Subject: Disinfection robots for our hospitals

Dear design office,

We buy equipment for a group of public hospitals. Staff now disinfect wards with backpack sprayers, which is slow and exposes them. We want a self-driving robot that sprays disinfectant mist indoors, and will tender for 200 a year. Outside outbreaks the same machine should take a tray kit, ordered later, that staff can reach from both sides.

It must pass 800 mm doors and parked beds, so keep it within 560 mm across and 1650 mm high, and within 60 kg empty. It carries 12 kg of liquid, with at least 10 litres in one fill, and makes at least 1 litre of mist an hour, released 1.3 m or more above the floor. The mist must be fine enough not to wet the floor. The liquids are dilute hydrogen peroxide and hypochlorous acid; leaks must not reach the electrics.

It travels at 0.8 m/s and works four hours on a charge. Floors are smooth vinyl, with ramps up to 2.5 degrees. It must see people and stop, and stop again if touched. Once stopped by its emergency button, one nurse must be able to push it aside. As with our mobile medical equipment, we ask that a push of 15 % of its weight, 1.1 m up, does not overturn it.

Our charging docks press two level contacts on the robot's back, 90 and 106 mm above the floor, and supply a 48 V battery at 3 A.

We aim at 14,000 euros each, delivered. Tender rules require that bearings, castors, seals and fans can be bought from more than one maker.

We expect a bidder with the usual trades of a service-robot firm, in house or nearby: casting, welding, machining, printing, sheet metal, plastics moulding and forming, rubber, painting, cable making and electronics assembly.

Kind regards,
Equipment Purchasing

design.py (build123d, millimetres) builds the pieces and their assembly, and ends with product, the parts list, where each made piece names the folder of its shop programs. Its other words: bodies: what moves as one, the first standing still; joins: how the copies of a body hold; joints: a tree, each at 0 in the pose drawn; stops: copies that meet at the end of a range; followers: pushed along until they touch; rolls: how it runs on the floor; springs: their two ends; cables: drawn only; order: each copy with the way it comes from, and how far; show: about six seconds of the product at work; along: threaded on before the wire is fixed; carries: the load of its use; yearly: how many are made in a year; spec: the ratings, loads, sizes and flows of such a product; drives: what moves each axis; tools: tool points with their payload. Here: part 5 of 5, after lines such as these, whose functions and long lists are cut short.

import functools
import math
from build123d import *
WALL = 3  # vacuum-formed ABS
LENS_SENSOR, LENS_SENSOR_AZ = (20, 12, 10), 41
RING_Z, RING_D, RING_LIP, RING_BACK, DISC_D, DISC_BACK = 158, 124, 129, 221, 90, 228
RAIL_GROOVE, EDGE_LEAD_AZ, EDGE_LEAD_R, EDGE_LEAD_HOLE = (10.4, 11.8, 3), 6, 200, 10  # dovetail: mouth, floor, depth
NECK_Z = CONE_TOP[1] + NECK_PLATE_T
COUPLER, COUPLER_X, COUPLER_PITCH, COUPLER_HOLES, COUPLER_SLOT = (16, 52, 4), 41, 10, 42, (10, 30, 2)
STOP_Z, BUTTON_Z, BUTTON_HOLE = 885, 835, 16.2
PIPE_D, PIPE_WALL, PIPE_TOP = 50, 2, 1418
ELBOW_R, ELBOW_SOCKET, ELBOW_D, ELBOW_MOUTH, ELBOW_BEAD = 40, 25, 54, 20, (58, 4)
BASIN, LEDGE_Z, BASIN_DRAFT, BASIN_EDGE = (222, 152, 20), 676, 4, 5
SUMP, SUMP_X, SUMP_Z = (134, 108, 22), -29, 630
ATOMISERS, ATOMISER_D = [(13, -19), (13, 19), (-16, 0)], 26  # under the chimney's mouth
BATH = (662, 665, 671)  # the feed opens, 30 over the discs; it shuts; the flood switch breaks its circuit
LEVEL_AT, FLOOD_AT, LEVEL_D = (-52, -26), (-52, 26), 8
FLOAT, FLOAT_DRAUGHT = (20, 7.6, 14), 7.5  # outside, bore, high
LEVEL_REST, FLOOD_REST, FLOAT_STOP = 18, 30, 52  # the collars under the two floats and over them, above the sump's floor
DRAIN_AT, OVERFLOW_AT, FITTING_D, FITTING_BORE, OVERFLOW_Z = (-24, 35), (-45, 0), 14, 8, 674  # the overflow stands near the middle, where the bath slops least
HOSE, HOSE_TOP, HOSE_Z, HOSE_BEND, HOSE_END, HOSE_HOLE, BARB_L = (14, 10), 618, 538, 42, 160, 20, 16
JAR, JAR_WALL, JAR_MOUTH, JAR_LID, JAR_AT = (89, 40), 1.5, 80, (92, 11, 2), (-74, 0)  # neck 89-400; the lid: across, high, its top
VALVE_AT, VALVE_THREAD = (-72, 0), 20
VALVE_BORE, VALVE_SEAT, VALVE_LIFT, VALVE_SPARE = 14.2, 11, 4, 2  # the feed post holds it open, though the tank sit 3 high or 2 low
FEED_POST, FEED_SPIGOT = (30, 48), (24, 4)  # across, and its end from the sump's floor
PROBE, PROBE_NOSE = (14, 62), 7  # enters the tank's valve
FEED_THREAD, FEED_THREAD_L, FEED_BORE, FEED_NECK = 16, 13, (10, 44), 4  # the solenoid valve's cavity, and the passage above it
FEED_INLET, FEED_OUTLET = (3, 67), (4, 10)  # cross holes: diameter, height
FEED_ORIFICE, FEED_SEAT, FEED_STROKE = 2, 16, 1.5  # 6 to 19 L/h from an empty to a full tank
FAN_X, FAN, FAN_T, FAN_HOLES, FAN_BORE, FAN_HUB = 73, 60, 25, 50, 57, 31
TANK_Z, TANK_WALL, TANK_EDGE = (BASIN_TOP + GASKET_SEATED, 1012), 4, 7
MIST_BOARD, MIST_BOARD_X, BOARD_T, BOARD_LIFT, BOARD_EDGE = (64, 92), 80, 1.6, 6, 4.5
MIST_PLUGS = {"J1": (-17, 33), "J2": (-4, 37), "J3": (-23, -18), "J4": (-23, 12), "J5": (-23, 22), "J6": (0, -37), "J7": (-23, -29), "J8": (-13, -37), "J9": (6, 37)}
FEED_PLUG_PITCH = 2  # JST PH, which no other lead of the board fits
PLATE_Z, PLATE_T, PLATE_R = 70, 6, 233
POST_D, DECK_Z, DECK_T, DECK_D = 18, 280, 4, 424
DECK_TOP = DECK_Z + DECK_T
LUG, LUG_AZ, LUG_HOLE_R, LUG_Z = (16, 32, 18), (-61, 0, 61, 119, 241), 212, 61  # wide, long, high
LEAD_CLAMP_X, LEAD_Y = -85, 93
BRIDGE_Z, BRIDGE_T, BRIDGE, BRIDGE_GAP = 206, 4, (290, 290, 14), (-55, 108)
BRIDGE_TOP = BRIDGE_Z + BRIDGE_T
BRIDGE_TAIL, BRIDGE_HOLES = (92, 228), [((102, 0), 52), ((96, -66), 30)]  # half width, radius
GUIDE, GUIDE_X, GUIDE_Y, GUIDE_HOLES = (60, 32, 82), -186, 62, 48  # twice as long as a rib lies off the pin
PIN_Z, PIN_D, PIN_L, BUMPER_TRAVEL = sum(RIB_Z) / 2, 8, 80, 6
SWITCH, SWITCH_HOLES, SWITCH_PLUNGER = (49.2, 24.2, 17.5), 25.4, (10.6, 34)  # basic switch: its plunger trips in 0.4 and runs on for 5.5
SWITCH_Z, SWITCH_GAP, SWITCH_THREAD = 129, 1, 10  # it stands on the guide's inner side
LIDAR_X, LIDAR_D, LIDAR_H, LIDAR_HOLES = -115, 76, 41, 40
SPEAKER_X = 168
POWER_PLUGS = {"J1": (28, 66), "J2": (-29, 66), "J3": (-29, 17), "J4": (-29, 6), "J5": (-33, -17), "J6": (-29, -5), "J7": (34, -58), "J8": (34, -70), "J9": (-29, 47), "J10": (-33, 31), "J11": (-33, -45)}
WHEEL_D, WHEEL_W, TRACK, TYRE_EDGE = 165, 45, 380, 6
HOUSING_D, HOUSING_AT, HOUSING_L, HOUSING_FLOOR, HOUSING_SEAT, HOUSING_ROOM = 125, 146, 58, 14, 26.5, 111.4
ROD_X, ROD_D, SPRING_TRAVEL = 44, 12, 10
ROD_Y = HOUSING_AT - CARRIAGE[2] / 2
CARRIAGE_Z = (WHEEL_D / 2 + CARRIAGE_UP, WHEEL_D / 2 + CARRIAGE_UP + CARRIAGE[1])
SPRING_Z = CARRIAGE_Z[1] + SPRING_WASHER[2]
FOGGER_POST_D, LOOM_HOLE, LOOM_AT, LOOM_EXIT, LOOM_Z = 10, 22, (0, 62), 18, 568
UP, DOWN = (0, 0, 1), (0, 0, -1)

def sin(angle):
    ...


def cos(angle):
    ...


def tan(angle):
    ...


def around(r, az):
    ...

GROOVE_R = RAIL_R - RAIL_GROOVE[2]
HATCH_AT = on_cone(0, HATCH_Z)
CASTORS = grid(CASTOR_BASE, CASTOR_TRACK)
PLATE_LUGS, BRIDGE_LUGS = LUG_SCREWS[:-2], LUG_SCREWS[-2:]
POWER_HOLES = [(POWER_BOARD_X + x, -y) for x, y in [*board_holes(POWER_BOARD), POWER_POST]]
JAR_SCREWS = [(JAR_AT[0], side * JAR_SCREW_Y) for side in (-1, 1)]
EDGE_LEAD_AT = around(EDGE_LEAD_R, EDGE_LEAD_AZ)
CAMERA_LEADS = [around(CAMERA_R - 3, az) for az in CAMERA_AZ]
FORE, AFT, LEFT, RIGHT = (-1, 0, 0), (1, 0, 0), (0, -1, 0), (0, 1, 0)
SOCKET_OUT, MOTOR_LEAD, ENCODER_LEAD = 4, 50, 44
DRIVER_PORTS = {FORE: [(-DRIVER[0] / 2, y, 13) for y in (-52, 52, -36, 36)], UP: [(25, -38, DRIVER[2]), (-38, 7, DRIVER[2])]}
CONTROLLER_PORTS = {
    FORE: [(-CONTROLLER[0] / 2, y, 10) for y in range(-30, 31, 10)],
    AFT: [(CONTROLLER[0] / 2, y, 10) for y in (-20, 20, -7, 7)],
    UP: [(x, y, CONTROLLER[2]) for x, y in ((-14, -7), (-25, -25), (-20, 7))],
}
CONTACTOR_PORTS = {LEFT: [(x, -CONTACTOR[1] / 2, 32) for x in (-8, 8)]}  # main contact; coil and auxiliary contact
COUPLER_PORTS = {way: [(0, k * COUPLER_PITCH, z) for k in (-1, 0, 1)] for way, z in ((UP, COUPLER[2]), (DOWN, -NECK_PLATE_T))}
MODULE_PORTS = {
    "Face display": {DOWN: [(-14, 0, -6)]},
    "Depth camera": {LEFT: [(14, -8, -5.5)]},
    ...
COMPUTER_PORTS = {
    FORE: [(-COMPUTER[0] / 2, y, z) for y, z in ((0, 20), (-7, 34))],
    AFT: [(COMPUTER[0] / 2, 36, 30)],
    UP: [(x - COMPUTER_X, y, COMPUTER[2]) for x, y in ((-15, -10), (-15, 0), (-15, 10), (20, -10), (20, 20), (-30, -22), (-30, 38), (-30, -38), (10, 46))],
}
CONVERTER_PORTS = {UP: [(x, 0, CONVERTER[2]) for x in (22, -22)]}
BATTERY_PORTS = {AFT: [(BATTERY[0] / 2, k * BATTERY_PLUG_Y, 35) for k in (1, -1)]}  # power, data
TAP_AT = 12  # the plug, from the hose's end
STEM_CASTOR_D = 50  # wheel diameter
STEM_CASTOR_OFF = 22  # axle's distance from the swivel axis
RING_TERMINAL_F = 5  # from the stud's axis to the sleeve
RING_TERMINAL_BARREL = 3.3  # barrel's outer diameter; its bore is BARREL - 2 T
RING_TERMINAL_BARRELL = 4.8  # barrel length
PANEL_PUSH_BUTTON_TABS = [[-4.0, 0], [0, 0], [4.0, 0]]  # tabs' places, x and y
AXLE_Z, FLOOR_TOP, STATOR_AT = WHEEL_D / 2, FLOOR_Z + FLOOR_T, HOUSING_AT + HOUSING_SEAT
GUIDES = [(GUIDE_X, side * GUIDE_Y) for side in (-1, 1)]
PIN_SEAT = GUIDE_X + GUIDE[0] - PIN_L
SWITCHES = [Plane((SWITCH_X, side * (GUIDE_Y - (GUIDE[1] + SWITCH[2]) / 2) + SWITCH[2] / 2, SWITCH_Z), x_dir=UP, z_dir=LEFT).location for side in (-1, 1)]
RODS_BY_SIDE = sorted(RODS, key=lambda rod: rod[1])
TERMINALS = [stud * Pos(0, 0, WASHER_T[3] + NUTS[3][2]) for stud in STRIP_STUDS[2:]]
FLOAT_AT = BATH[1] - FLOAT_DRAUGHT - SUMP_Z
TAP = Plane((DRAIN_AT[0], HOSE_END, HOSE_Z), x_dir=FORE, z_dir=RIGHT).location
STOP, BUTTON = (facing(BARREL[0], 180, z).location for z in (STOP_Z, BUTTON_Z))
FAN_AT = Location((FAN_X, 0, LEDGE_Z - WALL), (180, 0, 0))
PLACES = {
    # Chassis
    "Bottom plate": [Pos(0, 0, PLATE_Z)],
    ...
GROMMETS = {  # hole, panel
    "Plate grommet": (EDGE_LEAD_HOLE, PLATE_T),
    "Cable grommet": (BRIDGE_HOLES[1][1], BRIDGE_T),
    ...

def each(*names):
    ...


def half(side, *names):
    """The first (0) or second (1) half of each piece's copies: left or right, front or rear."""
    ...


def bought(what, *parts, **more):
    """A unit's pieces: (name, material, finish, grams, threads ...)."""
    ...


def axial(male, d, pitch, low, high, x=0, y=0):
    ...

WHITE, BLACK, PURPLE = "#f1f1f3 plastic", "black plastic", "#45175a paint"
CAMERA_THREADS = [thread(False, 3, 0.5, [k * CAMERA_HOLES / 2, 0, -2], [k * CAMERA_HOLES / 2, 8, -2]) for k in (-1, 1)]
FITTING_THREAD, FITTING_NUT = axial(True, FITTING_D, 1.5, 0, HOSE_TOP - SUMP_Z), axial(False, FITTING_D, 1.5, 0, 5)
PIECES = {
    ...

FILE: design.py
    **bought("USB camera 5 V 1 W in a case", ("Front camera", "abs", BLACK, 25, *CAMERA_THREADS)),
    **bought("time-of-flight camera 5 V 2 W with a blue lamp", ("Side camera", "abs", BLACK, 40, *CAMERA_THREADS), ("Side camera lamp", "pc", "#2440e8 plastic", 0.2)),
    **bought("blue dot-matrix display 121 x 47, 5 V 1.5 W", ("Face display", "glass-epoxy board", BLACK, 45)),
    **bought("stereo depth camera 76 x 16, USB 5 V 2 W", ("Depth camera", "aluminium", "dark grey", 30)),
    **bought("touch screen 5 inch, 5 V 2.5 W", ("Touch screen", "glass on a steel frame", BLACK, 130)),
    **bought("infrared marker camera, USB 5 V 1 W", ("Roof camera", "abs", BLACK, 6)),
    **bought("LED readout with touch keys 122 x 52, I2C, 5 V 0.2 W", ("Readout", "glass-epoxy board", BLACK, 40)),
    **bought(
        "emergency stop button 16 mm, 30 mm head, twist release, 2 NC",
        ("Stop button body", "pa6", BLACK, 5, axial(True, 16, 1, -9.5, -0.5)),
        ("Stop button head", "pa6", "red plastic", 6),
        ("Stop button nut", "pa6", "grey plastic", 1.5, axial(False, 16, 1, -5.9, -2)),
        ("Stop button contacts", "pa6", "grey plastic", 5),
    ),
    **bought(
        "panel push button 16 mm, latching, flush, 3 A",
        ("Power button body", "stainless steel 304", "stainless steel", 13.7, axial(True, 16, 1, 0, -15)),
        ("Power button cap", "stainless steel 304", "stainless steel", 2.3),
        ("Power button nut", "nickel brass", "nickel", 2.4, axial(False, 16, 1, -2, -5)),
    ),
    **bought(
        "GX aviation connector, 16 mm panel socket, 2 pins, 125 V, 7 A",
        ("Charging jack", "zinc alloy, nickel plated", "nickel", 9.6, axial(True, 16, 1, 0, 11.5)),
        ("Jack insert", "phenolic", BLACK, 1.2),
        ("Jack pins", "brass, silver plated", "brass", 0.9),
        ("Jack nut", "brass, nickel plated", "nickel", 1.4, axial(False, 16, 1, 2, 4)),
    ),
    **bought("fan with brushless motor, 60 x 60 x 25, 24 V 2 W, 38 m3/h", ("Fan frame", "pbt, glass-filled", BLACK, 37.7), ("Fan rotor", "pbt, glass-filled, on a steel ring magnet", "dark grey plastic", 26)),
    **bought("ultrasonic atomiser 20 mm, 1.7 MHz, 24 V 20 W, 0.4 L/h, with seal", ("Atomiser", "pp, glass-faced ceramic", BLACK, 28, axial(True, ATOMISER_D, 1.5, 0, -10)), ("Atomiser nut", "pp", "grey plastic", 2, axial(False, ATOMISER_D, 1.5, 0, 5))),
    **bought(
        "reed float switch M8, stem 54, low and high contact, 100 V 0.5 A, with seal",
        ("Level switch stem", "pp", WHITE, 4, axial(True, LEVEL_D, 1.25, 0, -12)),
        ("Level switch float", "pp", WHITE, 2),
        ("Level switch nut", "pp", WHITE, 0.5, axial(False, LEVEL_D, 1.25, 0, 4)),
    ),
    **bought(
        "reed float switch M8, stem 54, opens on rising, 100 V 0.5 A, with seal",
        ("Flood switch stem", "pp", WHITE, 4, axial(True, LEVEL_D, 1.25, 0, -12)),
        ("Flood switch float", "pp", WHITE, 2),
        ("Flood switch nut", "pp", WHITE, 0.5, axial(False, LEVEL_D, 1.25, 0, 4)),
    ),
    **bought(
        "cartridge solenoid valve 2/2, shut at rest, M16 x 1.5, 2 mm orifice, 0 to 1 bar, 24 V 2 W, with diode and EPDM seals",
        ("Feed valve", "pvdf, with a potted coil", BLACK, 48, axial(True, FEED_THREAD, 1.5, 0, 10)),
        ("Feed valve plunger", "pvdf on a stainless core", "grey plastic", 3),
    ),
    **bought(
        "catch jar 200 mL, 89-400, with a lid for a 14 mm hose, two M4 inserts and a 3 mbar vent",
        ("Catch jar lid", "pp", WHITE, 19, axial(False, JAR[0], 4.23, -JAR_LID[1], -JAR_LID[2]), *[axial(False, 4, 0.7, 0, -8, y=y) for _, y in JAR_SCREWS]),
        ("Catch jar", "pp", WHITE, 28, axial(True, JAR[0], 4.23, JAR_LID[2] - JAR_LID[1], 0)),
    ),
    **bought("bulkhead drain M14 x 1.5 with seal and a 10 mm barb", ("Drain", "pp", WHITE, 2.5, FITTING_THREAD), ("Drain nut", "pp", WHITE, 0.8, FITTING_NUT)),
    **bought("bulkhead standpipe M14 x 1.5 with seal and a 10 mm barb, cut to height", ("Overflow", "pp", WHITE, 6, FITTING_THREAD), ("Overflow nut", "pp", WHITE, 0.8, FITTING_NUT)),
    **bought("silicone hose 10 x 14", ("Hose", "silicone", "#e8e8e4 rubber", 16), flexible=True, tube=HOSE[0]),
    **bought("silicone hose 10 x 14, cut short", ("Overflow hose", "silicone", "#e8e8e4 rubber", 3), flexible=True, tube=HOSE[0]),
    **bought("silicone hose 50 x 58, cut to a ring", ("Pillar seal", "silicone", "#e8e8e4 rubber", 13)),
    **bought("cable tie 2.5 x 100, nylon", ("Hose tie", "pa6", WHITE, 0.2), flexible=True),
    **bought("plug tap with a 10 mm barb, 7 mm bore", ("Drain tap body", "pp", WHITE, 5), ("Drain tap plug", "ldpe", WHITE, 3)),
    **bought("spring-shut tank valve M20 x 1.5 with seal, for a 14 mm probe, opens at 5 N on its stem", ("Tank valve body", "pp", WHITE, 4, axial(True, VALVE_THREAD, 1.5, 0, 13)), ("Tank valve stem", "pp", WHITE, 0.4)),
    **bought("vented push-in cap for a 40 mm hole", ("Filler cap", "ldpe", WHITE, 8)),
    **bought("PVC elbow 50 mm, 90 degrees, solvent weld", ("Elbow", "pvc", WHITE, 60)),
    **bought("rubber safety edge 24 x 7 with dovetail foot, 870 long, 2 wires, 8k2 end resistor", ("Rubber strip", "rubber EPDM", "black rubber", 170)),
}

SIDES = (("left", 0, -1), ("right", 1, 1))
SPRUNG = ("Carriage", "Bush", "Stator housing", "Axle", "Axle screw", "Encoder reader", "Reader screw", "Stator", "Windings", "Hall board", "Circlip", "Bearing inner ring", "Dowel", "Carriage screw", "Motor seal", "Lead seal", "Spring washer")
TURNING = ("Rotor hub", "Rotor", "Encoder ring", "Bearing outer ring", "Rim", "Tyre", "Rim screw")
NUMBERS = range(1, len(CASTORS) + 1)

BODIES = {
    "chassis": ["Bottom plate-1"],
    **{f"{name} carriage": half(k, *SPRUNG) for name, k, _ in SIDES},
    **{f"{name} wheel": half(k, *TURNING) for name, k, _ in SIDES},
    **{f"castor fork {n}": [f"Castor fork-{n}"] for n in NUMBERS},
    **{f"castor wheel {n}": [f"Castor wheel-{n}"] for n in NUMBERS},
    "bumper": each("Bumper panel", "Bumper boss", "Boss insert", "Guide pin"),
    **{f"{name} plunger": half(k, "Switch plunger") for name, k, _ in SIDES},
    "lidar head": each("Lidar head"),
    "fan rotor": each("Fan rotor"),
    "stop button": each("Stop button head"),
    "power button": each("Power button cap"),
    "level float": each("Level switch float"),
    "flood float": each("Flood switch float"),
    "feed plunger": each("Feed valve plunger"),
    "valve stem": each("Tank valve stem"),
    "tap plug": each("Drain tap plug"),
}


def joint(name, kind, on, moves, at, axis, span=None, **more):
    return {"name": name, "type": kind, "on": on, "moves": moves, "at": list(at), "axis": list(axis), **({"range": span} if span else {}), **more}


JOINTS = [
    *[joint(f"{name} suspension", "slide", "chassis", f"{name} carriage", (0, side * ROD_Y, sum(CARRIAGE_Z) / 2), UP, [-SPRING_TRAVEL, SPRING_TRAVEL]) for name, _, side in SIDES],
    *[joint(f"{name} wheel", "hinge", f"{name} carriage", f"{name} wheel", (0, side * TRACK / 2, AXLE_Z), (0, -1, 0)) for name, _, side in SIDES],
    *[joint(f"castor swivel {n}", "hinge", "chassis", f"castor fork {n}", (x, y, PLATE_Z), UP) for n, (x, y) in zip(NUMBERS, CASTORS)],
    *[joint(f"castor roll {n}", "hinge", f"castor fork {n}", f"castor wheel {n}", (x + STEM_CASTOR_OFF, y, STEM_CASTOR_D / 2), (0, -1, 0)) for n, (x, y) in zip(NUMBERS, CASTORS)],
    joint("bumper", "slide", "chassis", "bumper", (GUIDE_X, 0, PIN_Z), AFT, [0, BUMPER_TRAVEL]),
    *[joint(f"{name} switch", "slide", "chassis", f"{name} plunger", (SWITCHES[k] * Pos(*SWITCH_PLUNGER, SWITCH[2] / 2)).position, AFT, [0, BUMPER_TRAVEL - SWITCH_GAP]) for name, k, _ in SIDES],
    joint("lidar", "hinge", "chassis", "lidar head", (LIDAR_X, 0, DECK_Z), UP),
    joint("fan", "hinge", "chassis", "fan rotor", FAN_AT.position, UP),
    joint("stop button", "slide", "chassis", "stop button", STOP.position, FORE, [0, 4], holds_by=["Stop button body-1", "Stop button head-1"]),
    joint("power button", "slide", "chassis", "power button", BUTTON.position, FORE, [0, 2.5], holds_by=["Power button body-1", "Power button cap-1"]),
    joint("level float", "slide", "chassis", "level float", (*LEVEL_AT, SUMP_Z + FLOAT_AT), DOWN, [FLOAT_AT + FLOAT[2] - FLOAT_STOP, FLOAT_AT - LEVEL_REST], holds_by="load"),
    joint("flood float", "slide", "chassis", "flood float", (*FLOOD_AT, SUMP_Z + FLOOD_REST), UP, [0, FLOAT_STOP - FLOAT[2] - FLOOD_REST], holds_by="load"),
    joint("feed valve", "slide", "chassis", "feed plunger", PLACES["Feed valve"][0].position, DOWN, [0, FEED_STROKE]),
    joint("tank valve", "slide", "chassis", "valve stem", PLACES["Tank valve stem"][0].position, UP, [0, VALVE_SPARE]),
    joint("drain tap", "hinge", "chassis", "tap plug", (TAP * Pos(0, 0, TAP_AT)).position, UP, [0, 90], holds_by=each("Drain tap body", "Drain tap plug")),
]


def joined(how, first, second):
    """Copy by copy; or, where there are more of the second, each to its share of the first."""
    a, b = each(first), each(second)
    return [[a[k * len(a) // len(b)], copy, how] for k, copy in enumerate(b)]


JOINS = [
    *joined("glue", "Stator housing", "Stator"),
    *joined("glue", "Rotor hub", "Rotor"),
    *joined("glue", "Rotor hub", "Encoder ring"),
    *joined("glue", "Rim", "Tyre"),
    *joined("press", "Rotor hub", "Bearing outer ring"),
    *joined("press", "Axle", "Bearing inner ring"),  # a push fit between the shoulder and the circlip
    *joined("press", "Stator housing", "Dowel"),
    *joined("press", "Stator housing", "Motor seal"),
    *joined("press", "Carriage", "Lead seal"),
    *joined("glue", "Carriage", "Bush"),
    *joined("press", "Guide rod", "Buffer"),
    *joined("press", "Guide rod", "Bump stop"),
    *joined("crimp", "Charging jack", "Jack insert"),
    *joined("press", "Jack insert", "Jack pins"),
    *[[f"{panel}-1", copy, "snap"] for panel, copy in zip(("Bottom plate", "Bridge", "Bridge", "Deck", "Deck", "Neck plate", "Floor plate"), each(*GROMMETS))],
    *joined("glue", "Battery", "Battery pad"),
    *joined("glue", "Battery guard", "Lead clamp"),
    *joined("glue", "Base shell", "Sonar"),
    *joined("glue", "Base shell", "Red lens"),
    *joined("glue", "Red lens", "Infrared sensor"),
    *joined("glue", "Base shell", "Light ring"),
    *joined("glue", "Light ring", "Side disc"),
    *joined("glue", "Light ring", "LED ring"),
    *joined("snap", "Bumper rail", "Rubber strip"),
    *joined("glue", "Bumper panel", "Bumper boss"),
    *joined("press", "Bumper boss", "Boss insert"),  # knurled, and melted in with a hot tip
    *joined("glue", "Deck", "Speaker gasket"),
    *joined("crimp", "Cone", "Hatch nut"),
    *joined("glue", "Hatch", "Hatch seal"),
    *joined("glue", "Front shell", "Face display"),
    *joined("glue", "Face display", "Face window"),
    *joined("glue", "Front shell", "Depth camera"),
    *joined("glue", "Rear shell", "Touch screen"),
    *joined("glue", "Front shell", "Roof camera"),
    *joined("glue", "Front shell", "Lap strip"),
    *[[f"{shell}-1", copy, "glue"] for k, shell in enumerate(("Front shell", "Rear shell")) for copy in half(k, "Shell boss")],
    *joined("press", "Pillar", "Pillar seal"),
    *joined("glue", "Liner", "Liner seal"),
    *joined("glue", "Liner", "Bay seal"),
    *joined("glue", "Liner", "Slot plug"),
    *joined("glue", "Fogger case", "Readout"),
    *joined("glue", "Readout", "Readout window"),
    *joined("weld", "Basin", "Fan collar"),  # spin-welded, as are the next two
    *joined("weld", "Basin", "Feed post"),
    *joined("weld", "Tank", "Valve boss"),
    *joined("weld", "Tank", "Grip lip"),  # with hot air and a rod
    *[[f"{barb}-1", hose, "press"] for barb, hose in (("Drain", "Hose-1"), ("Overflow", "Overflow hose-1"), ("Drain tap body", "Hose-1"))],
    *[[hose, tie, "clamp"] for hose, tie in zip(("Hose-1", "Overflow hose-1", "Hose-1"), each("Hose tie"))],
    *joined("rests", "Gasket", "Basin"),
    *joined("rests", "Tank", "Gasket"),
    *joined("snap", "Tank", "Filler cap"),
    *joined("rests", "Pipe socket", "Tank"),  # this and the next are pushed home and held by their O-rings' friction
    *joined("rests", "Pipe", "Pipe socket"),
    *joined("glue", "Pipe", "Elbow"),
]


def lead(d, finish, *points, moving=0, body="chassis", bend=8):
    """A cable through these corners, each rounded; its first stations may ride on a moving body."""
    p = [Vector(at) for at in points]
    ways = [(b - a).normalized() for a, b in zip(p, p[1:])]
    runs = [(b - a).length for a, b in zip(p, p[1:])]
    turns = [0] + [tan(a.get_angle(b) / 2) for a, b in zip(ways, ways[1:])] + [0]
    stations = [(p[0], ways[0])]
    for k in range(1, len(p) - 1):
        r = min(bend * d, *[0.98 * runs[i] / (turns[i] + turns[i + 1]) for i in (k - 1, k)])
        stations += [(p[k] - ways[k - 1] * r * turns[k], ways[k - 1]), (p[k] + ways[k] * r * turns[k], ways[k])]
    stations.append((p[-1], ways[-1]))
    stations = [s for s, after in zip(stations, stations[1:]) if (s[0] - after[0]).length > 2 or s is stations[0]] + stations[-1:]
    return {"d": d, "finish": f"{finish} rubber", "through": [[body if k < moving else "chassis", [round(v, 2) for v in at], [round(v, 4) for v in way]] for k, (at, way) in enumerate(stations)]}


def pair(d, across, *points, bend=12):
    """A red and a black wire side by side."""
    return [lead(d, colour, *[toward(at, across, k) for at in points], bend=bend) for colour, k in (("red", -1), ("black", 1))]


def port(unit, ports, way, k, copy=0, beyond=0):
    """The mouth of a socket, or a point so far in front of it."""
    return tuple((PLACES[unit][copy] * Pos(toward(ports[way][k], way, SOCKET_OUT + beyond))).position)


def plug(board, plugs, name, above=0):
    return tuple((PLACES[board][0] * Pos(*plugs[name], BOARD_T + above)).position)


def toward(at, way, by):
    return tuple(Vector(at) + Vector(way) * by)


def level(at, z):
    return (at[0], at[1], z)


driver = functools.partial(port, "Servo driver", DRIVER_PORTS)
controller = functools.partial(port, "Controller", CONTROLLER_PORTS)
contactor = functools.partial(port, "Contactor", CONTACTOR_PORTS, LEFT)
computer = functools.partial(port, "Computer", COMPUTER_PORTS)
coupler = functools.partial(port, "Neck coupler", COUPLER_PORTS)
battery = functools.partial(port, "Battery", BATTERY_PORTS, AFT)
power = functools.partial(plug, "Power board", POWER_PLUGS, above=4.4)
mist = functools.partial(plug, "Mist board", MIST_PLUGS, above=3.4)
FOGGER_IN, FOGGER_OUT, LOGIC_IN, LOGIC_OUT = (port(unit, CONVERTER_PORTS, UP, k) for unit in ("Fogger converter", "Logic converter") for k in (0, 1))
LOOP = [(128, 492), (174, 538), (207, 623)]  # inside the capsule's wall, between the hoops
TAB_X = 187  # where the wires meet the buttons' solder tabs
MIST_Z, ATOMISER_Z, FEED_WIRE_Z = mist("J1")[2], SUMP_Z - 19, SUMP_Z - 22


def behind(name, k, *depths):
    """Points on the inward axis of a module."""
    return [tuple((PLACES[name][k] * Pos(0, 0, -deep)).position) for deep in depths]


def climb(start, end, y, *points):
    """From a neck coupler up the front (end -1) or rear wall of the capsule."""
    return [start, level(start, 474), *[(end * x, y, z) for x, z in LOOP + list(points)]]


def slack(start, far, end, low=350, high=390):
    """A service loop in the cone: it is plugged in while it stands 170 over its seat."""
    return [start, level(start, low), level(far, low), level(far, high), level(end, high), end]


def riser(name, x):
    """From the power board's edge to under the hole in the bridge."""
    return [power(name), (x, *power(name)[1:])]


def into_controller(k, way=FORE):
    return [controller(way, k, beyond=30), controller(way, k)]


def into_module(name, beyond):
    (way,) = MODULE_PORTS[name]
    return [port(name, MODULE_PORTS[name], way, 0, beyond=by) for by in (beyond, 0)]

def into_mist(name, start, y, high, back):
    """A service loop beside the sump: the basin is plugged in while it stands 140 over its seat."""
    x = mist(name)[0] - back
    return [(start, y, high), (x - 10, y, high), (x, y, MIST_Z), (x, mist(name)[1], MIST_Z), mist(name)]


def flood_wire(k):
    return [(FLOOD_AT[0] + k, FLOOD_AT[1], z) for z in (SUMP_Z - 12, FEED_WIRE_Z)]


def coil_wire(k):
    return (VALVE_AT[0] + 2 * k, 11, FEED_WIRE_Z)


def into_feed_plug(start, y, k):
    """One wire of the feed valve's circuit, in a service loop under the basin's ledge."""
    pin = toward(mist("J9"), AFT, k * FEED_PLUG_PITCH / 2)
    return [(start, y, FEED_WIRE_Z), (start, y, 664), (pin[0] - 12, y, 664), (pin[0] - 3, y, MIST_Z), toward(pin, RIGHT, 12), pin]


def fogger_loom(name, x, y):
    """Up the pillar, out of its side and through the floor plate."""
    return [(x, 0, LOOM_Z), (x, LOOM_AT[1], LOOM_Z), (x, LOOM_AT[1], 633 - x), (40, LOOM_AT[1], 633 - x), (mist(name)[0], y, MIST_Z), mist(name)]


# Rails. 48 V: battery (15 A peak) to the power board's main fuse. From there
#   48 V switched, 12 A peak, through the contactor to the servo driver (both wheels) and to the 24 V converter;
#   48 V logic, 1.5 A, through the power button to the 12 V converter and, through the stop button's first contact, to the coils;
#   48 V charge, 3 A, from the strips or the jack, each through a diode of its own, so that neither is live from the other.
# Start: the controller shuts START, and a relay fills the drives' capacitors through a diode and 100 ohm; then it shuts RUN, and the contactor
#   pulls in and holds itself. The diode keeps the switched rail off the coils, so the stop button drops them whatever the controller does,
#   and the contactor stays open until the robot is started on its screen. The stop button's second contact opens the servo driver's enable.
#   On bumper, safety edge or a silent computer the contactor stays in: the driver brakes and holds the wheels, and the mist stops.
#   The controller reads the switched rail, and so finds a welded contact; it also reads both inlets, and the battery's gauge, and does not drive
#   while the jack is fed. It keeps off slopes over 3 degrees, and slows to 0.15 m/s near what lidar or sonars find.
# 24 V, 3 A: converter to the mist board. Its processor runs fan, atomisers and readout, opens the feed valve from the level switch's low contact
#   to its high one, and reports to the computer on a serial line; it wakes with mist and feed off. The flood switch lies in the valve's
#   own circuit, so it shuts the feed without the processor, which reads the open circuit and calls for help.
#   A resistor in the serial input keeps the computer from feeding the board while the contactor is open.
# 12 V, 4 A: converter to the computer, whose ports feed lidar, cameras, displays, speaker and the controller at 5 V or 12 V.
# Each motor's phases and Hall sensors, and each encoder, run to the servo driver, which takes CAN and enable from the controller.
#   It holds the wheels only while it is powered; after the stop button its shorted windings damp them, and the robot can be pushed aside.
# Sonars, infrared sensors, bumper switches, the safety edge and the light rings hang on the controller.
# The capsule's leads part at the two neck couplers.
CABLES = [
    lead(6, "red", battery(0), level(power("J1"), battery(0)[2]), power("J1")),
    lead(3, "grey", battery(1), battery(1, beyond=18), (132, 72, 135), (132, 72, 169), (95, 72, 169), (85, 7, 172), controller(AFT, 3)),
    *[lead(d, colour, *riser(name, contactor(k)[0]), contactor(k)) for k, (name, d, colour) in enumerate((("J9", 6, "red"), ("J10", 3.5, "yellow")))],
    lead(4, "grey", *riser("J11", 105), (82, -7, 178), *into_controller(2, AFT)),
    lead(6, "red", *riser("J2", BRIDGE_HOLES[1][0][0]), level(BRIDGE_HOLES[1][0], 268), level(driver(UP, 0), 268), driver(UP, 0), bend=3.4),
    *[
        lead(2.5, colour, ring, toward(ring, RIGHT, 22), (x, ring[1] + 22, ring[2]), (x, pin[1], z), level(pin, z + 22), pin, bend=4)
        for colour, terminal, x, z, shift in zip(("red", "black"), TERMINALS, (178, 186), (140, 134), (-2, 2))
        for ring, pin in [(tuple((terminal * Pos(RING_TERMINAL_F + RING_TERMINAL_BARRELL, 0, RING_TERMINAL_BARREL / 2)).position), toward(power("J7"), AFT, shift))]
    ],
    lead(4, "black", *behind("Charging jack", 0, 12, 80), (170, 78, 150), level(power("J8"), 160), power("J8")),
    *[
        lead(d, colour, (0, side * (HOUSING_AT + start), z), (0, side * LEAD_Y, z), (x, side * LEAD_Y, z), (x, driver(FORE, socket + k)[1], BRIDGE_TOP + 13), driver(FORE, socket + k), moving=2, body=f"{name} carriage", bend=21 / d)
        for name, k, side in SIDES
        for d, colour, start, z, x, socket in ((7, "orange", 5, AXLE_Z + MOTOR_LEAD, -112, 0), (3.5, "grey", HOUSING_FLOOR, AXLE_Z + ENCODER_LEAD, -122, 2))
    ],
    *[lead(3, "grey", *behind("Sonar", k, 15, 45), *via, *into_controller(4 - k)) for k, via in enumerate(([(-140, 60, 215)], [], [(-140, -60, 215)]))],
    *[lead(3, "grey", *behind("Infrared sensor", k, LENS_SENSOR[2], 40), (-138, side * 123, 178), (-134, side * 60, 178), *into_controller(6 * k)) for _, k, side in SIDES],
    *[lead(3, "grey", at, toward(at, AFT, 14), *into_controller(1 + 4 * k)) for _, k, _ in SIDES for at in [tuple((SWITCHES[k] * Pos(20, -SWITCH[1] / 2 - 3, SWITCH[2] / 2)).position)]],
    *[wire for _, k, side in SIDES for wire in pair(1.6, UP, (37, side * (RING_BACK - 1.6), 196), (37, side * 190, 196), (10, side * 160, 196), (10, side * 70, 196), *into_controller(k, AFT))],
    *pair(1.6, (sin(EDGE_LEAD_AZ), -cos(EDGE_LEAD_AZ), 0), (*around(GROOVE_R, EDGE_LEAD_AZ), LUG_Z), (*EDGE_LEAD_AT, LUG_Z), (*EDGE_LEAD_AT, 194), level(controller(UP, 1), 194), controller(UP, 1), bend=4),
    lead(3.5, "black", (LIDAR_X + LIDAR_D / 2, 0, DECK_Z - 8), (-62, 0, DECK_Z - 8), (-62, 0, computer(FORE, 0)[2]), computer(FORE, 0)),
    lead(3.5, "blue", controller(UP, 2), level(controller(UP, 2), 256), level(driver(UP, 1), 256), driver(UP, 1)),
    lead(4, "black", controller(UP, 0), level(controller(UP, 0), computer(FORE, 1)[2]), computer(FORE, 1)),
    *[lead(4, "red", *way, level(way[1], 342), level(end, 342), end, bend=4) for way, end in ((riser("J3", 100), FOGGER_IN), (riser("J4", 90), LOGIC_IN))],
    lead(4, "yellow", LOGIC_OUT, level(LOGIC_OUT, 356), (-22, 100, 364), level(computer(UP, 8), 364), computer(UP, 8)),
    lead(3, "black", (SPEAKER_X, 16, DECK_TOP + 9.5), (SPEAKER_X, 16, computer(AFT, 0)[2]), computer(AFT, 0, beyond=50), computer(AFT, 0)),
    *[lead(3.5, "black", *slack(computer(UP, 5 + k), far, (*at, NECK_Z), high=404)) for k, (at, far) in enumerate(zip(CAMERA_LEADS, ((55, -45), (28, 92), (28, -92))))],
    *[lead(3.5, "black", *slack(computer(UP, k), (-145, coupler(DOWN, k)[1]), coupler(DOWN, k))) for k in range(3)],
    lead(4, "black", *slack(computer(UP, 3), (145, -COUPLER_PITCH), coupler(DOWN, 0, 1), 364, 398)),
    *[lead(4, colour, way[0], *slack(way[1], far, coupler(DOWN, k, 1), 360, 392), bend=4) for colour, way, far, k in (("yellow", riser("J5", 98), (38, 140), 2), ("red", riser("J6", 104), (47, 134), 1))],
    lead(3.5, "black", *climb(coupler(UP, 0), -1, -14, (207, 925)), *into_module("Depth camera", 15)),
    lead(3.5, "black", *climb(coupler(UP, 1), -1, 14, (207, 942), (188, 972)), *into_module("Face display", 18)),
    lead(3.5, "black", *climb(coupler(UP, 2), -1, 22, (207, 942), (192, 972), (190, 1050), (165, 1104)), (-118, 8, 1132), *into_module("Roof camera", 16)),
    lead(4, "black", *climb(coupler(UP, 0, 1), 1, -23, (207, 942), (186, 1030)), *into_module("Touch screen", 18)),
    *[
        lead(1.6, "red", *climb(toward(coupler(UP, 1, 1), RIGHT, side), 1, side * 12, (207, BUTTON_Z - 45)), (TAB_X, y, BUTTON_Z - 25), (TAB_X, y, BUTTON_Z), bend=10)
        for side, (y, _) in zip((-1, 1), PANEL_PUSH_BUTTON_TABS)  # the common and the closing tab; the opening one stays free
    ],
    *[
        lead(1.6, colour, *climb(toward(toward(coupler(UP, 2, 1), RIGHT, side), AFT, x), 1, side * apart, (207, z - 45), (TAB_X, z - 25), (TAB_X, z)), (TAB_X, side * 4, z), bend=10)
        for x, apart, z in ((-1, 15, STOP_Z - 6.5), (1, 18, STOP_Z + 6.5))
        for colour, side in (("yellow", -1), ("blue", 1))  # the coils' loop and the enable's, each through a contact block of its own
    ],
    lead(5, "red", *slack(FOGGER_OUT, (-70, -60), (-3, 0, NECK_Z), 352)[:-1], *fogger_loom("J1", -3, 68), bend=3.5),
    lead(3.5, "blue", *slack(computer(UP, 4), (-85, 30), (3, 0, NECK_Z), 352)[:-1], *fogger_loom("J2", 3, 74), bend=4.5),
    *[lead(3, "black", (x, y + side * 12, ATOMISER_Z), (x, side * far, ATOMISER_Z), (-25, side * far, ATOMISER_Z), *into_mist(name, -25, side * far, 640, 25), bend=4) for (x, y), name, side, far in zip(ATOMISERS, ("J3", "J4"), (-1, 1), (63, 72))],
    lead(3, "black", (ATOMISERS[2][0] + 5, 11, ATOMISER_Z), (-8, 50, ATOMISER_Z), (-40, 54, ATOMISER_Z), (-40, 79, ATOMISER_Z), *into_mist("J5", -40, 79, 652, 18), bend=4),
    lead(1.4, "red", *flood_wire(1), *into_feed_plug(FLOOD_AT[0] + 1, 64, -1)),
    lead(1.4, "yellow", *flood_wire(-1), (VALVE_AT[0] + 2, FLOOD_AT[1], FEED_WIRE_Z), coil_wire(1)),
    lead(1.4, "black", coil_wire(-1), *into_feed_plug(VALVE_AT[0] - 2, 67, 1)),
    lead(3, "black", (*LEVEL_AT, SUMP_Z - 12), (*LEVEL_AT, 606), (LEVEL_AT[0], -70, 606), *into_mist("J7", LEVEL_AT[0], -70, 648, 18), bend=4),
    lead(3, "black", *into_module("Readout", 17)[::-1], (-40, -60, 604), (mist("J8")[0], -60, 604), (mist("J8")[0], -50, MIST_Z), mist("J8"), bend=4),
    *pair(1.4, (0.6, 0.6, 0.6), *[(FAN_X + FAN / 2 - 2, -12, z) for z in (LEDGE_Z - WALL - FAN_T, 634)], (50, -76, 634), (50, -76, 660), (mist("J6")[0], -76, 660), (mist("J6")[0], -76, MIST_Z), mist("J6"), bend=8),
]


def put(copies, way=UP, travel=40):
    return {"put": copies, "from": [round(v, 5) for v in way], "travel": travel}


def drive_in(copies, travel=40):
    """Screws and inserts, along their own axes: one step for each direction."""
    steps = {}
    for copy in copies:
        name, _, number = copy.rpartition("-")
        way = tuple(round(v, 4) + 0.0 for v in PLACES[name][int(number) - 1].z_axis.direction)
        steps.setdefault(way, []).append(copy)
    return [put(together, way, travel) for way, together in steps.items()]


def from_behind(copies, travel=20):
    return [put(step["put"], [-v for v in step["from"]], travel) for step in drive_in(copies)]


def screw(*names):
    return drive_in(each(*names))


def group(name, *steps):
    return {"group": name, "steps": list(steps)}


def slid_in(copies, lift, side=-1):
    """Into the bay from its side, then down."""
    return {"put": copies, "path": [[0, 0, lift], [0, side * 360, 0]]}


def drive_steps(name, k, side):
    out, inward, one = (0, side, 0), (0, -side, 0), functools.partial(half, k)
    return [
        group(
            f"{name} hub",
            put(one("Rotor hub")),
            put([one("Bearing inner ring")[0], one("Bearing outer ring")[0]], inward),
            put([one("Bearing inner ring")[1], one("Bearing outer ring")[1]], out),
            put(one("Rotor"), inward),
            put(one("Encoder ring"), inward),
        ),
        group(f"{name} tyre", put(one("Rim")), put(one("Tyre"), out, 50)),
        group(f"{name} slider", put(one("Carriage")), *drive_in(one("Bush")), put(one("Lead seal"), inward, 20)),
        group(
            f"{name} drive",
            put(one("Stator housing")),
            put(one("Dowel"), inward),
            put(one("Axle"), out, 60),
            *drive_in(one("Axle screw")),
            put(one("Encoder reader"), out, 60),
            *drive_in(one("Reader screw"), 60),
            put(one("Stator", "Windings", "Hall board"), out, 60),
            put([f"@{name} hub"], out, 60),
            put(one("Circlip"), out),
            put([f"@{name} tyre"], out, 60),
            *drive_in(one("Rim screw")),
            put(one("Motor seal"), inward),
            put([f"@{name} slider"], inward),
            *drive_in(one("Carriage screw")),
            put(one("Guide rod"), UP, 120),
            put(one("Buffer"), DOWN, 15),
        ),
        put([f"@{name} drive"], UP, 80),
        *drive_in(one("Rod screw")),
    ]


def hoop_steps(name, k, side):
    return group(f"{name} hoop", put(half(k, "Hoop")), put(half(k, "Shell block"), (0, side, 0)), *drive_in(half(k, "Block screw")))


# The screws of the wheel drives, the guide pins and the castors' nuts go on with threadlocker.
# Service: with the dock block off, the battery's plug and the fuses lie open; with the keeper off too, the battery slides out backward.
# The rear skirt slides off backward (2 screws) and the base shell forward (4 of the bumper, 3 of the rail), with all above them in place:
# that bares tyres, wheel drives, castors, servo driver, contactor and lidar. The hatch (4 screws) opens on computer and converters.
# With the upper posts' screws out from under the deck and the plugs parted through the hatch, all above the deck lifts off as one.
# The tank lifts out of the bay once the pipe is drawn up, and shuts itself; the tap on the right drains the bath, and the catch jar
# unscrews from under the fogger's foot. The capsule's shells unscrew from the bay, once fogger, shelf and liners are out.
ORDER = [
    put(each("Bottom plate")),
    put(each("Plate grommet")),
    put(each("Lug")[: len(PLATE_LUGS)], DOWN),
    *drive_in(each("Lug screw")[: len(PLATE_LUGS)]),
    *[put([f"Castor {part}-{n}" for part in ("head", "fork", "wheel")], DOWN) for n in NUMBERS],
    *screw("Castor nut"),
    *[step for side in SIDES for step in drive_steps(*side)],
    group("guard", put(each("Battery guard")), *screw("Lead clamp")),
    put(["@guard"], UP, 140),
    *screw("Guard screw"),
    put(each("Controller", "Contactor"), UP, 60),
    *screw("Controller screw", "Contactor screw"),
    put(each("Spring washer"), UP, 70),
    put(each("Bump stop"), UP, 70),
    put(each("Wheel spring"), UP, 70),
    group(
        "bridge",
        put(each("Bridge")),
        put(each("Cable grommet") + half(0, "Power grommet")),
        put(each("Lug")[len(PLATE_LUGS) :], DOWN),
        *drive_in(each("Lug screw")[len(PLATE_LUGS) :]),
        put(each("Shell standoff")),
        *screw("Standoff screw", "Shell stud"),
        put(each("Board standoff")[: len(POWER_HOLES)], DOWN),
        put(each("Power board"), DOWN),
        *drive_in(each("Board screw")[: len(POWER_HOLES)]),
        put(each("Servo driver")),
        *screw("Driver screw"),
    ),
    put(["@bridge"]),
    *screw("Bridge screw"),
    put(each("Post"), UP, 170),
    *screw("Post screw"),
    group(
        "deck",
        put(each("Deck")),
        put(half(1, "Power grommet") + each("Signal grommet")),
        put(each("Lidar base", "Lidar head"), DOWN),
        *screw("Lidar screw"),
        put(each("Computer", "Fogger converter", "Logic converter")),
        put(each("Speaker", "Speaker cone", "Speaker gasket", "Speaker terminals")),
        *screw("Case screw"),
        put(each("Upper post")),
        *screw("Upper post screw"),
    ),
    put(["@deck"], UP, 60),
    *screw("Deck screw"),
    group(
        "cone",
        put(each("Neck plate")),
        put(each("Neck grommet", "Neck coupler")),
        *screw("Coupler screw"),
        put(each("Front camera")),
        *[put(half(k, "Side camera", "Side camera lamp")) for k in (0, 1)],
        *screw("Camera screw"),
        put(each("Pillar")),
        *screw("Pillar screw"),
        put(each("Cone"), DOWN),
        *screw("Cone screw", "Hatch nut"),
    ),
    put(["@cone"], UP, 180),
    *screw("Neck plate screw"),
    put(each("Neck spacer")),
    put(each("Front neck cover", "Rear neck cover"), UP, 160),
    *drive_in(each("Neck cover screw"), 50),
    group("shell", put(each("Base shell")), *from_behind(each("Sonar")), *screw("Red lens"), *from_behind(each("Infrared sensor")), put(each("Bumper rail"), UP, 200)),
    put(["@shell"], FORE, 330),
    *[
        step
        for name, k, side in SIDES
        for step in (group(f"{name} light", put(half(k, "Light ring")), put(half(k, "Side disc"), (0, side, 0)), put(half(k, "LED ring"), (0, -side, 0))), put([f"@{name} light"], (0, side, 0)))
    ],
    *screw("Rail screw", "Edge bush"),
    {"put": each("Rubber strip"), "in_place": "wound"},  # laid round the rail and thumbed into its groove
    *[group(f"{name} guide", put(half(k, "Bumper guide")), put(half(k, "Bumper switch", "Switch plunger"), (0, -side, 0)), *drive_in(half(k, "Switch screw"))) for name, k, side in SIDES],
    group(
        "bumper",
        put(each("Bumper panel")),
        put(each("Bumper boss"), AFT, 140),
        *screw("Boss insert"),
        put(each("Bumper spring"), AFT),
        *[put([f"@{name} guide"], AFT, 130) for name, *_ in SIDES],
        *drive_in(each("Guide pin"), 170),
    ),
    {"put": ["@bumper"], "path": [[-25, 0, 0], [0, 0, 25], [-150, 0, 0]]},
    *screw("Guide screw"),
    *[hoop_steps(*side) for side in SIDES],
    group(
        "frame",
        put(["@left hoop"]),
        put(each("Hoop spacer", "Cross bar", "Foot bar"), RIGHT),
        *drive_in(half(0, "Spacer screw", "Hoop screw")),
        put(["@right hoop"], RIGHT),
        *drive_in(half(1, "Spacer screw", "Hoop screw")),
    ),
    put(["@frame"], UP, 170),
    *screw("Foot bar screw"),
    slid_in(each("Pillar seal"), 100),
    group("face", put(each("Front shell")), *from_behind(each("Face display", "Depth camera", "Roof camera", "Lap strip")), *screw("Face window"), *drive_in(half(0, "Shell boss"))),
    put(["@face"], FORE, 230),
    group(
        "back",
        put(each("Rear shell")),
        *screw("Touch screen"),
        *drive_in(half(1, "Shell boss")),
        put(each("Stop button body", "Stop button head"), AFT),
        put(each("Power button body", "Power button cap"), AFT),
        put(each("Stop button nut", "Power button nut"), FORE),
        put(each("Stop button contacts"), FORE),
    ),
    put(["@back"], AFT, 230),
    *screw("Boss screw"),
    *[step for name, k, side in SIDES for step in (group(f"{name} liner", put(half(k, "Liner")), *drive_in(half(k, "Slot plug")), put(half(k, "Bay seal"), (0, -side, 0), 140), put(half(k, "Liner seal"), (0, -side, 0))), put([f"@{name} liner"], (0, side, 0), 170))],
    *screw("Liner screw"),
    put(each("Shelf rail")[:1], AFT, 60),
    put(each("Shelf rail")[1:], FORE, 60),
    *drive_in(each("Shelf rail screw"), 80),
    group(
        "floor",
        put(each("Floor plate")),
        put(each("Loom grommet", "Fogger post") + each("Board standoff")[len(POWER_HOLES) :]),
        put(each("Hose hanger", "Catch jar lid"), DOWN),
        *screw("Fogger post screw", "Hanger screw", "Jar screw"),
        put(each("Mist board")),
        put(each("Shield standoff")),
    ),
    slid_in(["@floor"], 20, 1),
    *screw("Floor screw"),
    slid_in(each("Foot cover"), 125),
    slid_in(each("Board shield"), 55),
    *drive_in(each("Board screw")[len(POWER_HOLES) :]),
    group("case", put(each("Fogger case")), *from_behind(each("Readout")), *screw("Readout window")),
    slid_in(["@case"], 80),
    group(
        "basin",
        put(each("Basin")),
        put(each("Fan collar")),
        put(each("Feed post"), UP, 90),
        put(each("Feed seal"), UP, 18),
        put(each("Atomiser"), UP, 100),
        *[put(each(f"{name} switch stem", f"{name} switch float"), UP, 90) for name in ("Level", "Flood")],
        put(each("Drain", "Overflow"), UP, 110),
        put(each("Atomiser nut", "Level switch nut", "Flood switch nut", "Drain nut", "Overflow nut"), DOWN, 70),
        put(each("Feed valve", "Feed valve plunger"), DOWN, 60),
        put(each("Overflow hose"), DOWN),
        put(each("Fan frame", "Fan rotor"), DOWN, 60),
        put(each("Fan washer")),
        *screw("Fan screw"),
    ),
    slid_in(["@basin"], 140),
    {"put": each("Hose"), "in_place": "threaded"},  # tied on its barb on the bench, and fed down as the basin is lowered
    put(each("Drain tap body", "Drain tap plug"), RIGHT),
    {"put": each("Hose tie"), "in_place": "tied"},
    put(each("Basin washer")),
    *screw("Basin screw"),
    {"put": each("Catch jar"), "path": [[0, 0, -11], [0, -55, 0], [-JAR_AT[0], -25, 0], [0, 0, -26], [0, -200, 0]]},
    slid_in(each("Shelf"), 40),
    *screw("Shelf screw"),
    slid_in(each("Gasket"), 30),
    group("tank", put(each("Tank")), put(each("Valve boss"), DOWN), put(each("Grip lip")), put(each("Tank valve body", "Tank valve stem"), DOWN), put(each("Filler cap"))),
    slid_in(["@tank"], 40),
    group("socket", put(each("Pipe socket")), put(each("Socket seal"), DOWN, 18), put(each("Pipe seal"), UP, 18)),
    slid_in(["@socket"], 35),
    put(each("Pipe"), UP, 150),
    put(each("Elbow")),
    group("battery", put(each("Battery")), put(each("Battery pad"))),
    put(["@battery"], AFT, 370),
    put(each("Battery keeper"), AFT, 140),
    {"put": each("Thumb screw"), "path": [[0, 0, 14], [130, 0, 0]]},
    group(
        "dock",
        put(each("Dock block")),
        put(each("Strip sleeve"), AFT),
        put(each("Charging strip"), AFT),
        *screw("Strip screw", "Strip washer"),
        *screw("Strip nut"),
        *[put(half(k, "Ring terminal", "Terminal sleeve"), FORE) for k in (0, 1)],
        *screw("Terminal lock washer"),
        *screw("Terminal nut"),
        put(each("Charging jack", "Jack insert", "Jack pins"), FORE),
        put(each("Jack nut"), AFT),
    ),
    put(["@dock"], AFT),
    *screw("Dock screw"),
    put(each("Rear skirt"), AFT, 170),
    *screw("Skirt screw"),
    group("hatch", put(each("Hatch")), *from_behind(each("Hatch seal"), 40)),
    put(["@hatch"], HATCH_AT.z_dir, 60),
    *screw("Hatch screw"),
]

product = {
    "name": "Mist-spraying disinfection robot",
    "yearly": 200,
    "pieces": PIECES,
    "bodies": BODIES,
    "joins": JOINS,
    "joints": JOINTS,
    "stops": [
        *[{"joint": f"{name} suspension", "at": SPRING_TRAVEL, "between": [half(k, "Spring washer")[0], half(k, "Bump stop")[0]]} for name, k, _ in SIDES],
        *[{"joint": f"{name} suspension", "at": -SPRING_TRAVEL, "between": [half(k, "Bush")[1], half(k, "Buffer")[0]]} for name, k, _ in SIDES],
        {"joint": "bumper", "at": 0, "between": ["Guide pin-1", "Bumper guide-1"]},
        {"joint": "bumper", "at": BUMPER_TRAVEL, "between": ["Bumper boss-1", "Bumper guide-1"]},
        {"joint": "feed valve", "at": 0, "between": each("Feed valve plunger", "Feed valve")},
    ],
    "followers": [
        *[{"joint": f"{name} switch", "between": half(k, "Switch plunger", "Bumper boss"), "toward": -1} for name, k, _ in SIDES],
        {"joint": "tank valve", "between": each("Tank valve stem", "Feed post"), "toward": -1},
    ],
    "springs": [
        *[{"copy": copy, "from": [f"{'left' if y < 0 else 'right'} carriage", [x, y, SPRING_Z]], "to": ["chassis", [x, y, BRIDGE_Z]]} for copy, (x, y) in zip(each("Wheel spring"), RODS_BY_SIDE)],
        *[{"copy": copy, "from": ["bumper", [PIN_SEAT, y, PIN_Z]], "to": ["chassis", [x, y, PIN_Z]]} for copy, (x, y) in zip(each("Bumper spring"), GUIDES)],
    ],
    "drives": [
        *[{"joint": f"{name} wheel", "by": half(k, "Stator", "Rotor"), "rated": 4.3, "peak": 10, "speed": 556, "brake": False} for name, k, _ in SIDES],
        {"joint": "lidar", "by": each("Lidar base", "Lidar head"), "rated": 0.004, "peak": 0.01, "speed": 3600},
        {"joint": "fan", "by": each("Fan frame", "Fan rotor"), "rated": 0.002, "peak": 0.004, "speed": 27000},
        {"joint": "feed valve", "by": each("Feed valve", "Feed valve plunger"), "rated": 1, "peak": 2, "speed": 100},
    ],
    "tools": [{"on": "Tank-1", "at": [0, 0, sum(TANK_Z) / 2], "payload_kg": 12}],  # a brim-full tank, 11.4 litres
    "rolls": {"along": list(FORE), "wheels": [*[[f"{name} wheel", *half(k, "Tyre")] for name, k, _ in SIDES], *[[f"castor roll {n}", f"Castor wheel-{n}"] for n in NUMBERS]]},
    "cables": CABLES,
    "order": ORDER,
    "show": [
        {"move": {"power button": 2.5}, "seconds": 0.4},
        {"light": True, "move": {"lidar": 360, "fan": 720, "level float": BATH[1] - BATH[0], "feed valve": FEED_STROKE}, "seconds": 0.8},
        {"move": {"roll": 400, "lidar": 1080, "fan": 2160, "level float": 0, "feed valve": 0}, "seconds": 1.2},
        {"move": {"roll": 480, **{f"{name} suspension": 8 for name, *_ in SIDES}, "lidar": 1260, "fan": 2520}, "seconds": 0.25},
        {"move": {"roll": 560, **{f"{name} suspension": 0 for name, *_ in SIDES}, "lidar": 1440, "fan": 2880}, "seconds": 0.25},
        {"move": {"roll": 900, "lidar": 1800, "fan": 3600}, "seconds": 1},
        {"move": {"bumper": BUMPER_TRAVEL, "lidar": 1980, "fan": 3960}, "seconds": 0.3},
        {"move": {"bumper": 0, **{f"castor swivel {n}": 180 for n in NUMBERS}, "lidar": 2340, "fan": 4680}, "seconds": 0.6},
        {"move": {"roll": 300, "lidar": 3420, "fan": 6840}, "seconds": 1.8},
    ],
    "carries": [{"on": ["Tank-1"], "newtons": 120}],
    "spec": {
        "grams": 54000,
        "size": [500, 500, 1490],
        "volts": 48,
        "watts": 150,
        "run_hours": 4,
        "flows": [
            {"of": "air", "bar": 0.001, "in": [FAN_X, 20, LEDGE_Z + 6], "out": [ELBOW_R + ELBOW_MOUTH - 4, 0, PIPE_TOP + ELBOW_R], "bore": 12},
            {"of": "water", "bar": 0.035, "in": [*VALVE_AT, SUMP_Z + PROBE[1]], "out": [VALVE_AT[0], FEED_POST[0] / 2 - 2, SUMP_Z + FEED_OUTLET[1]], "open": {"feed valve": FEED_STROKE}, "shut": {"feed valve": 0}, "bore": 1.5},
            {"of": "water", "bar": 0.015, "in": [*DRAIN_AT, SUMP_Z - 2], "out": [DRAIN_AT[0], HOSE_END + 2 * TAP_AT + 4, HOSE_Z], "open": {"drain tap": 90}, "shut": {"drain tap": 0}, "bore": 6},
        ],
    },
}
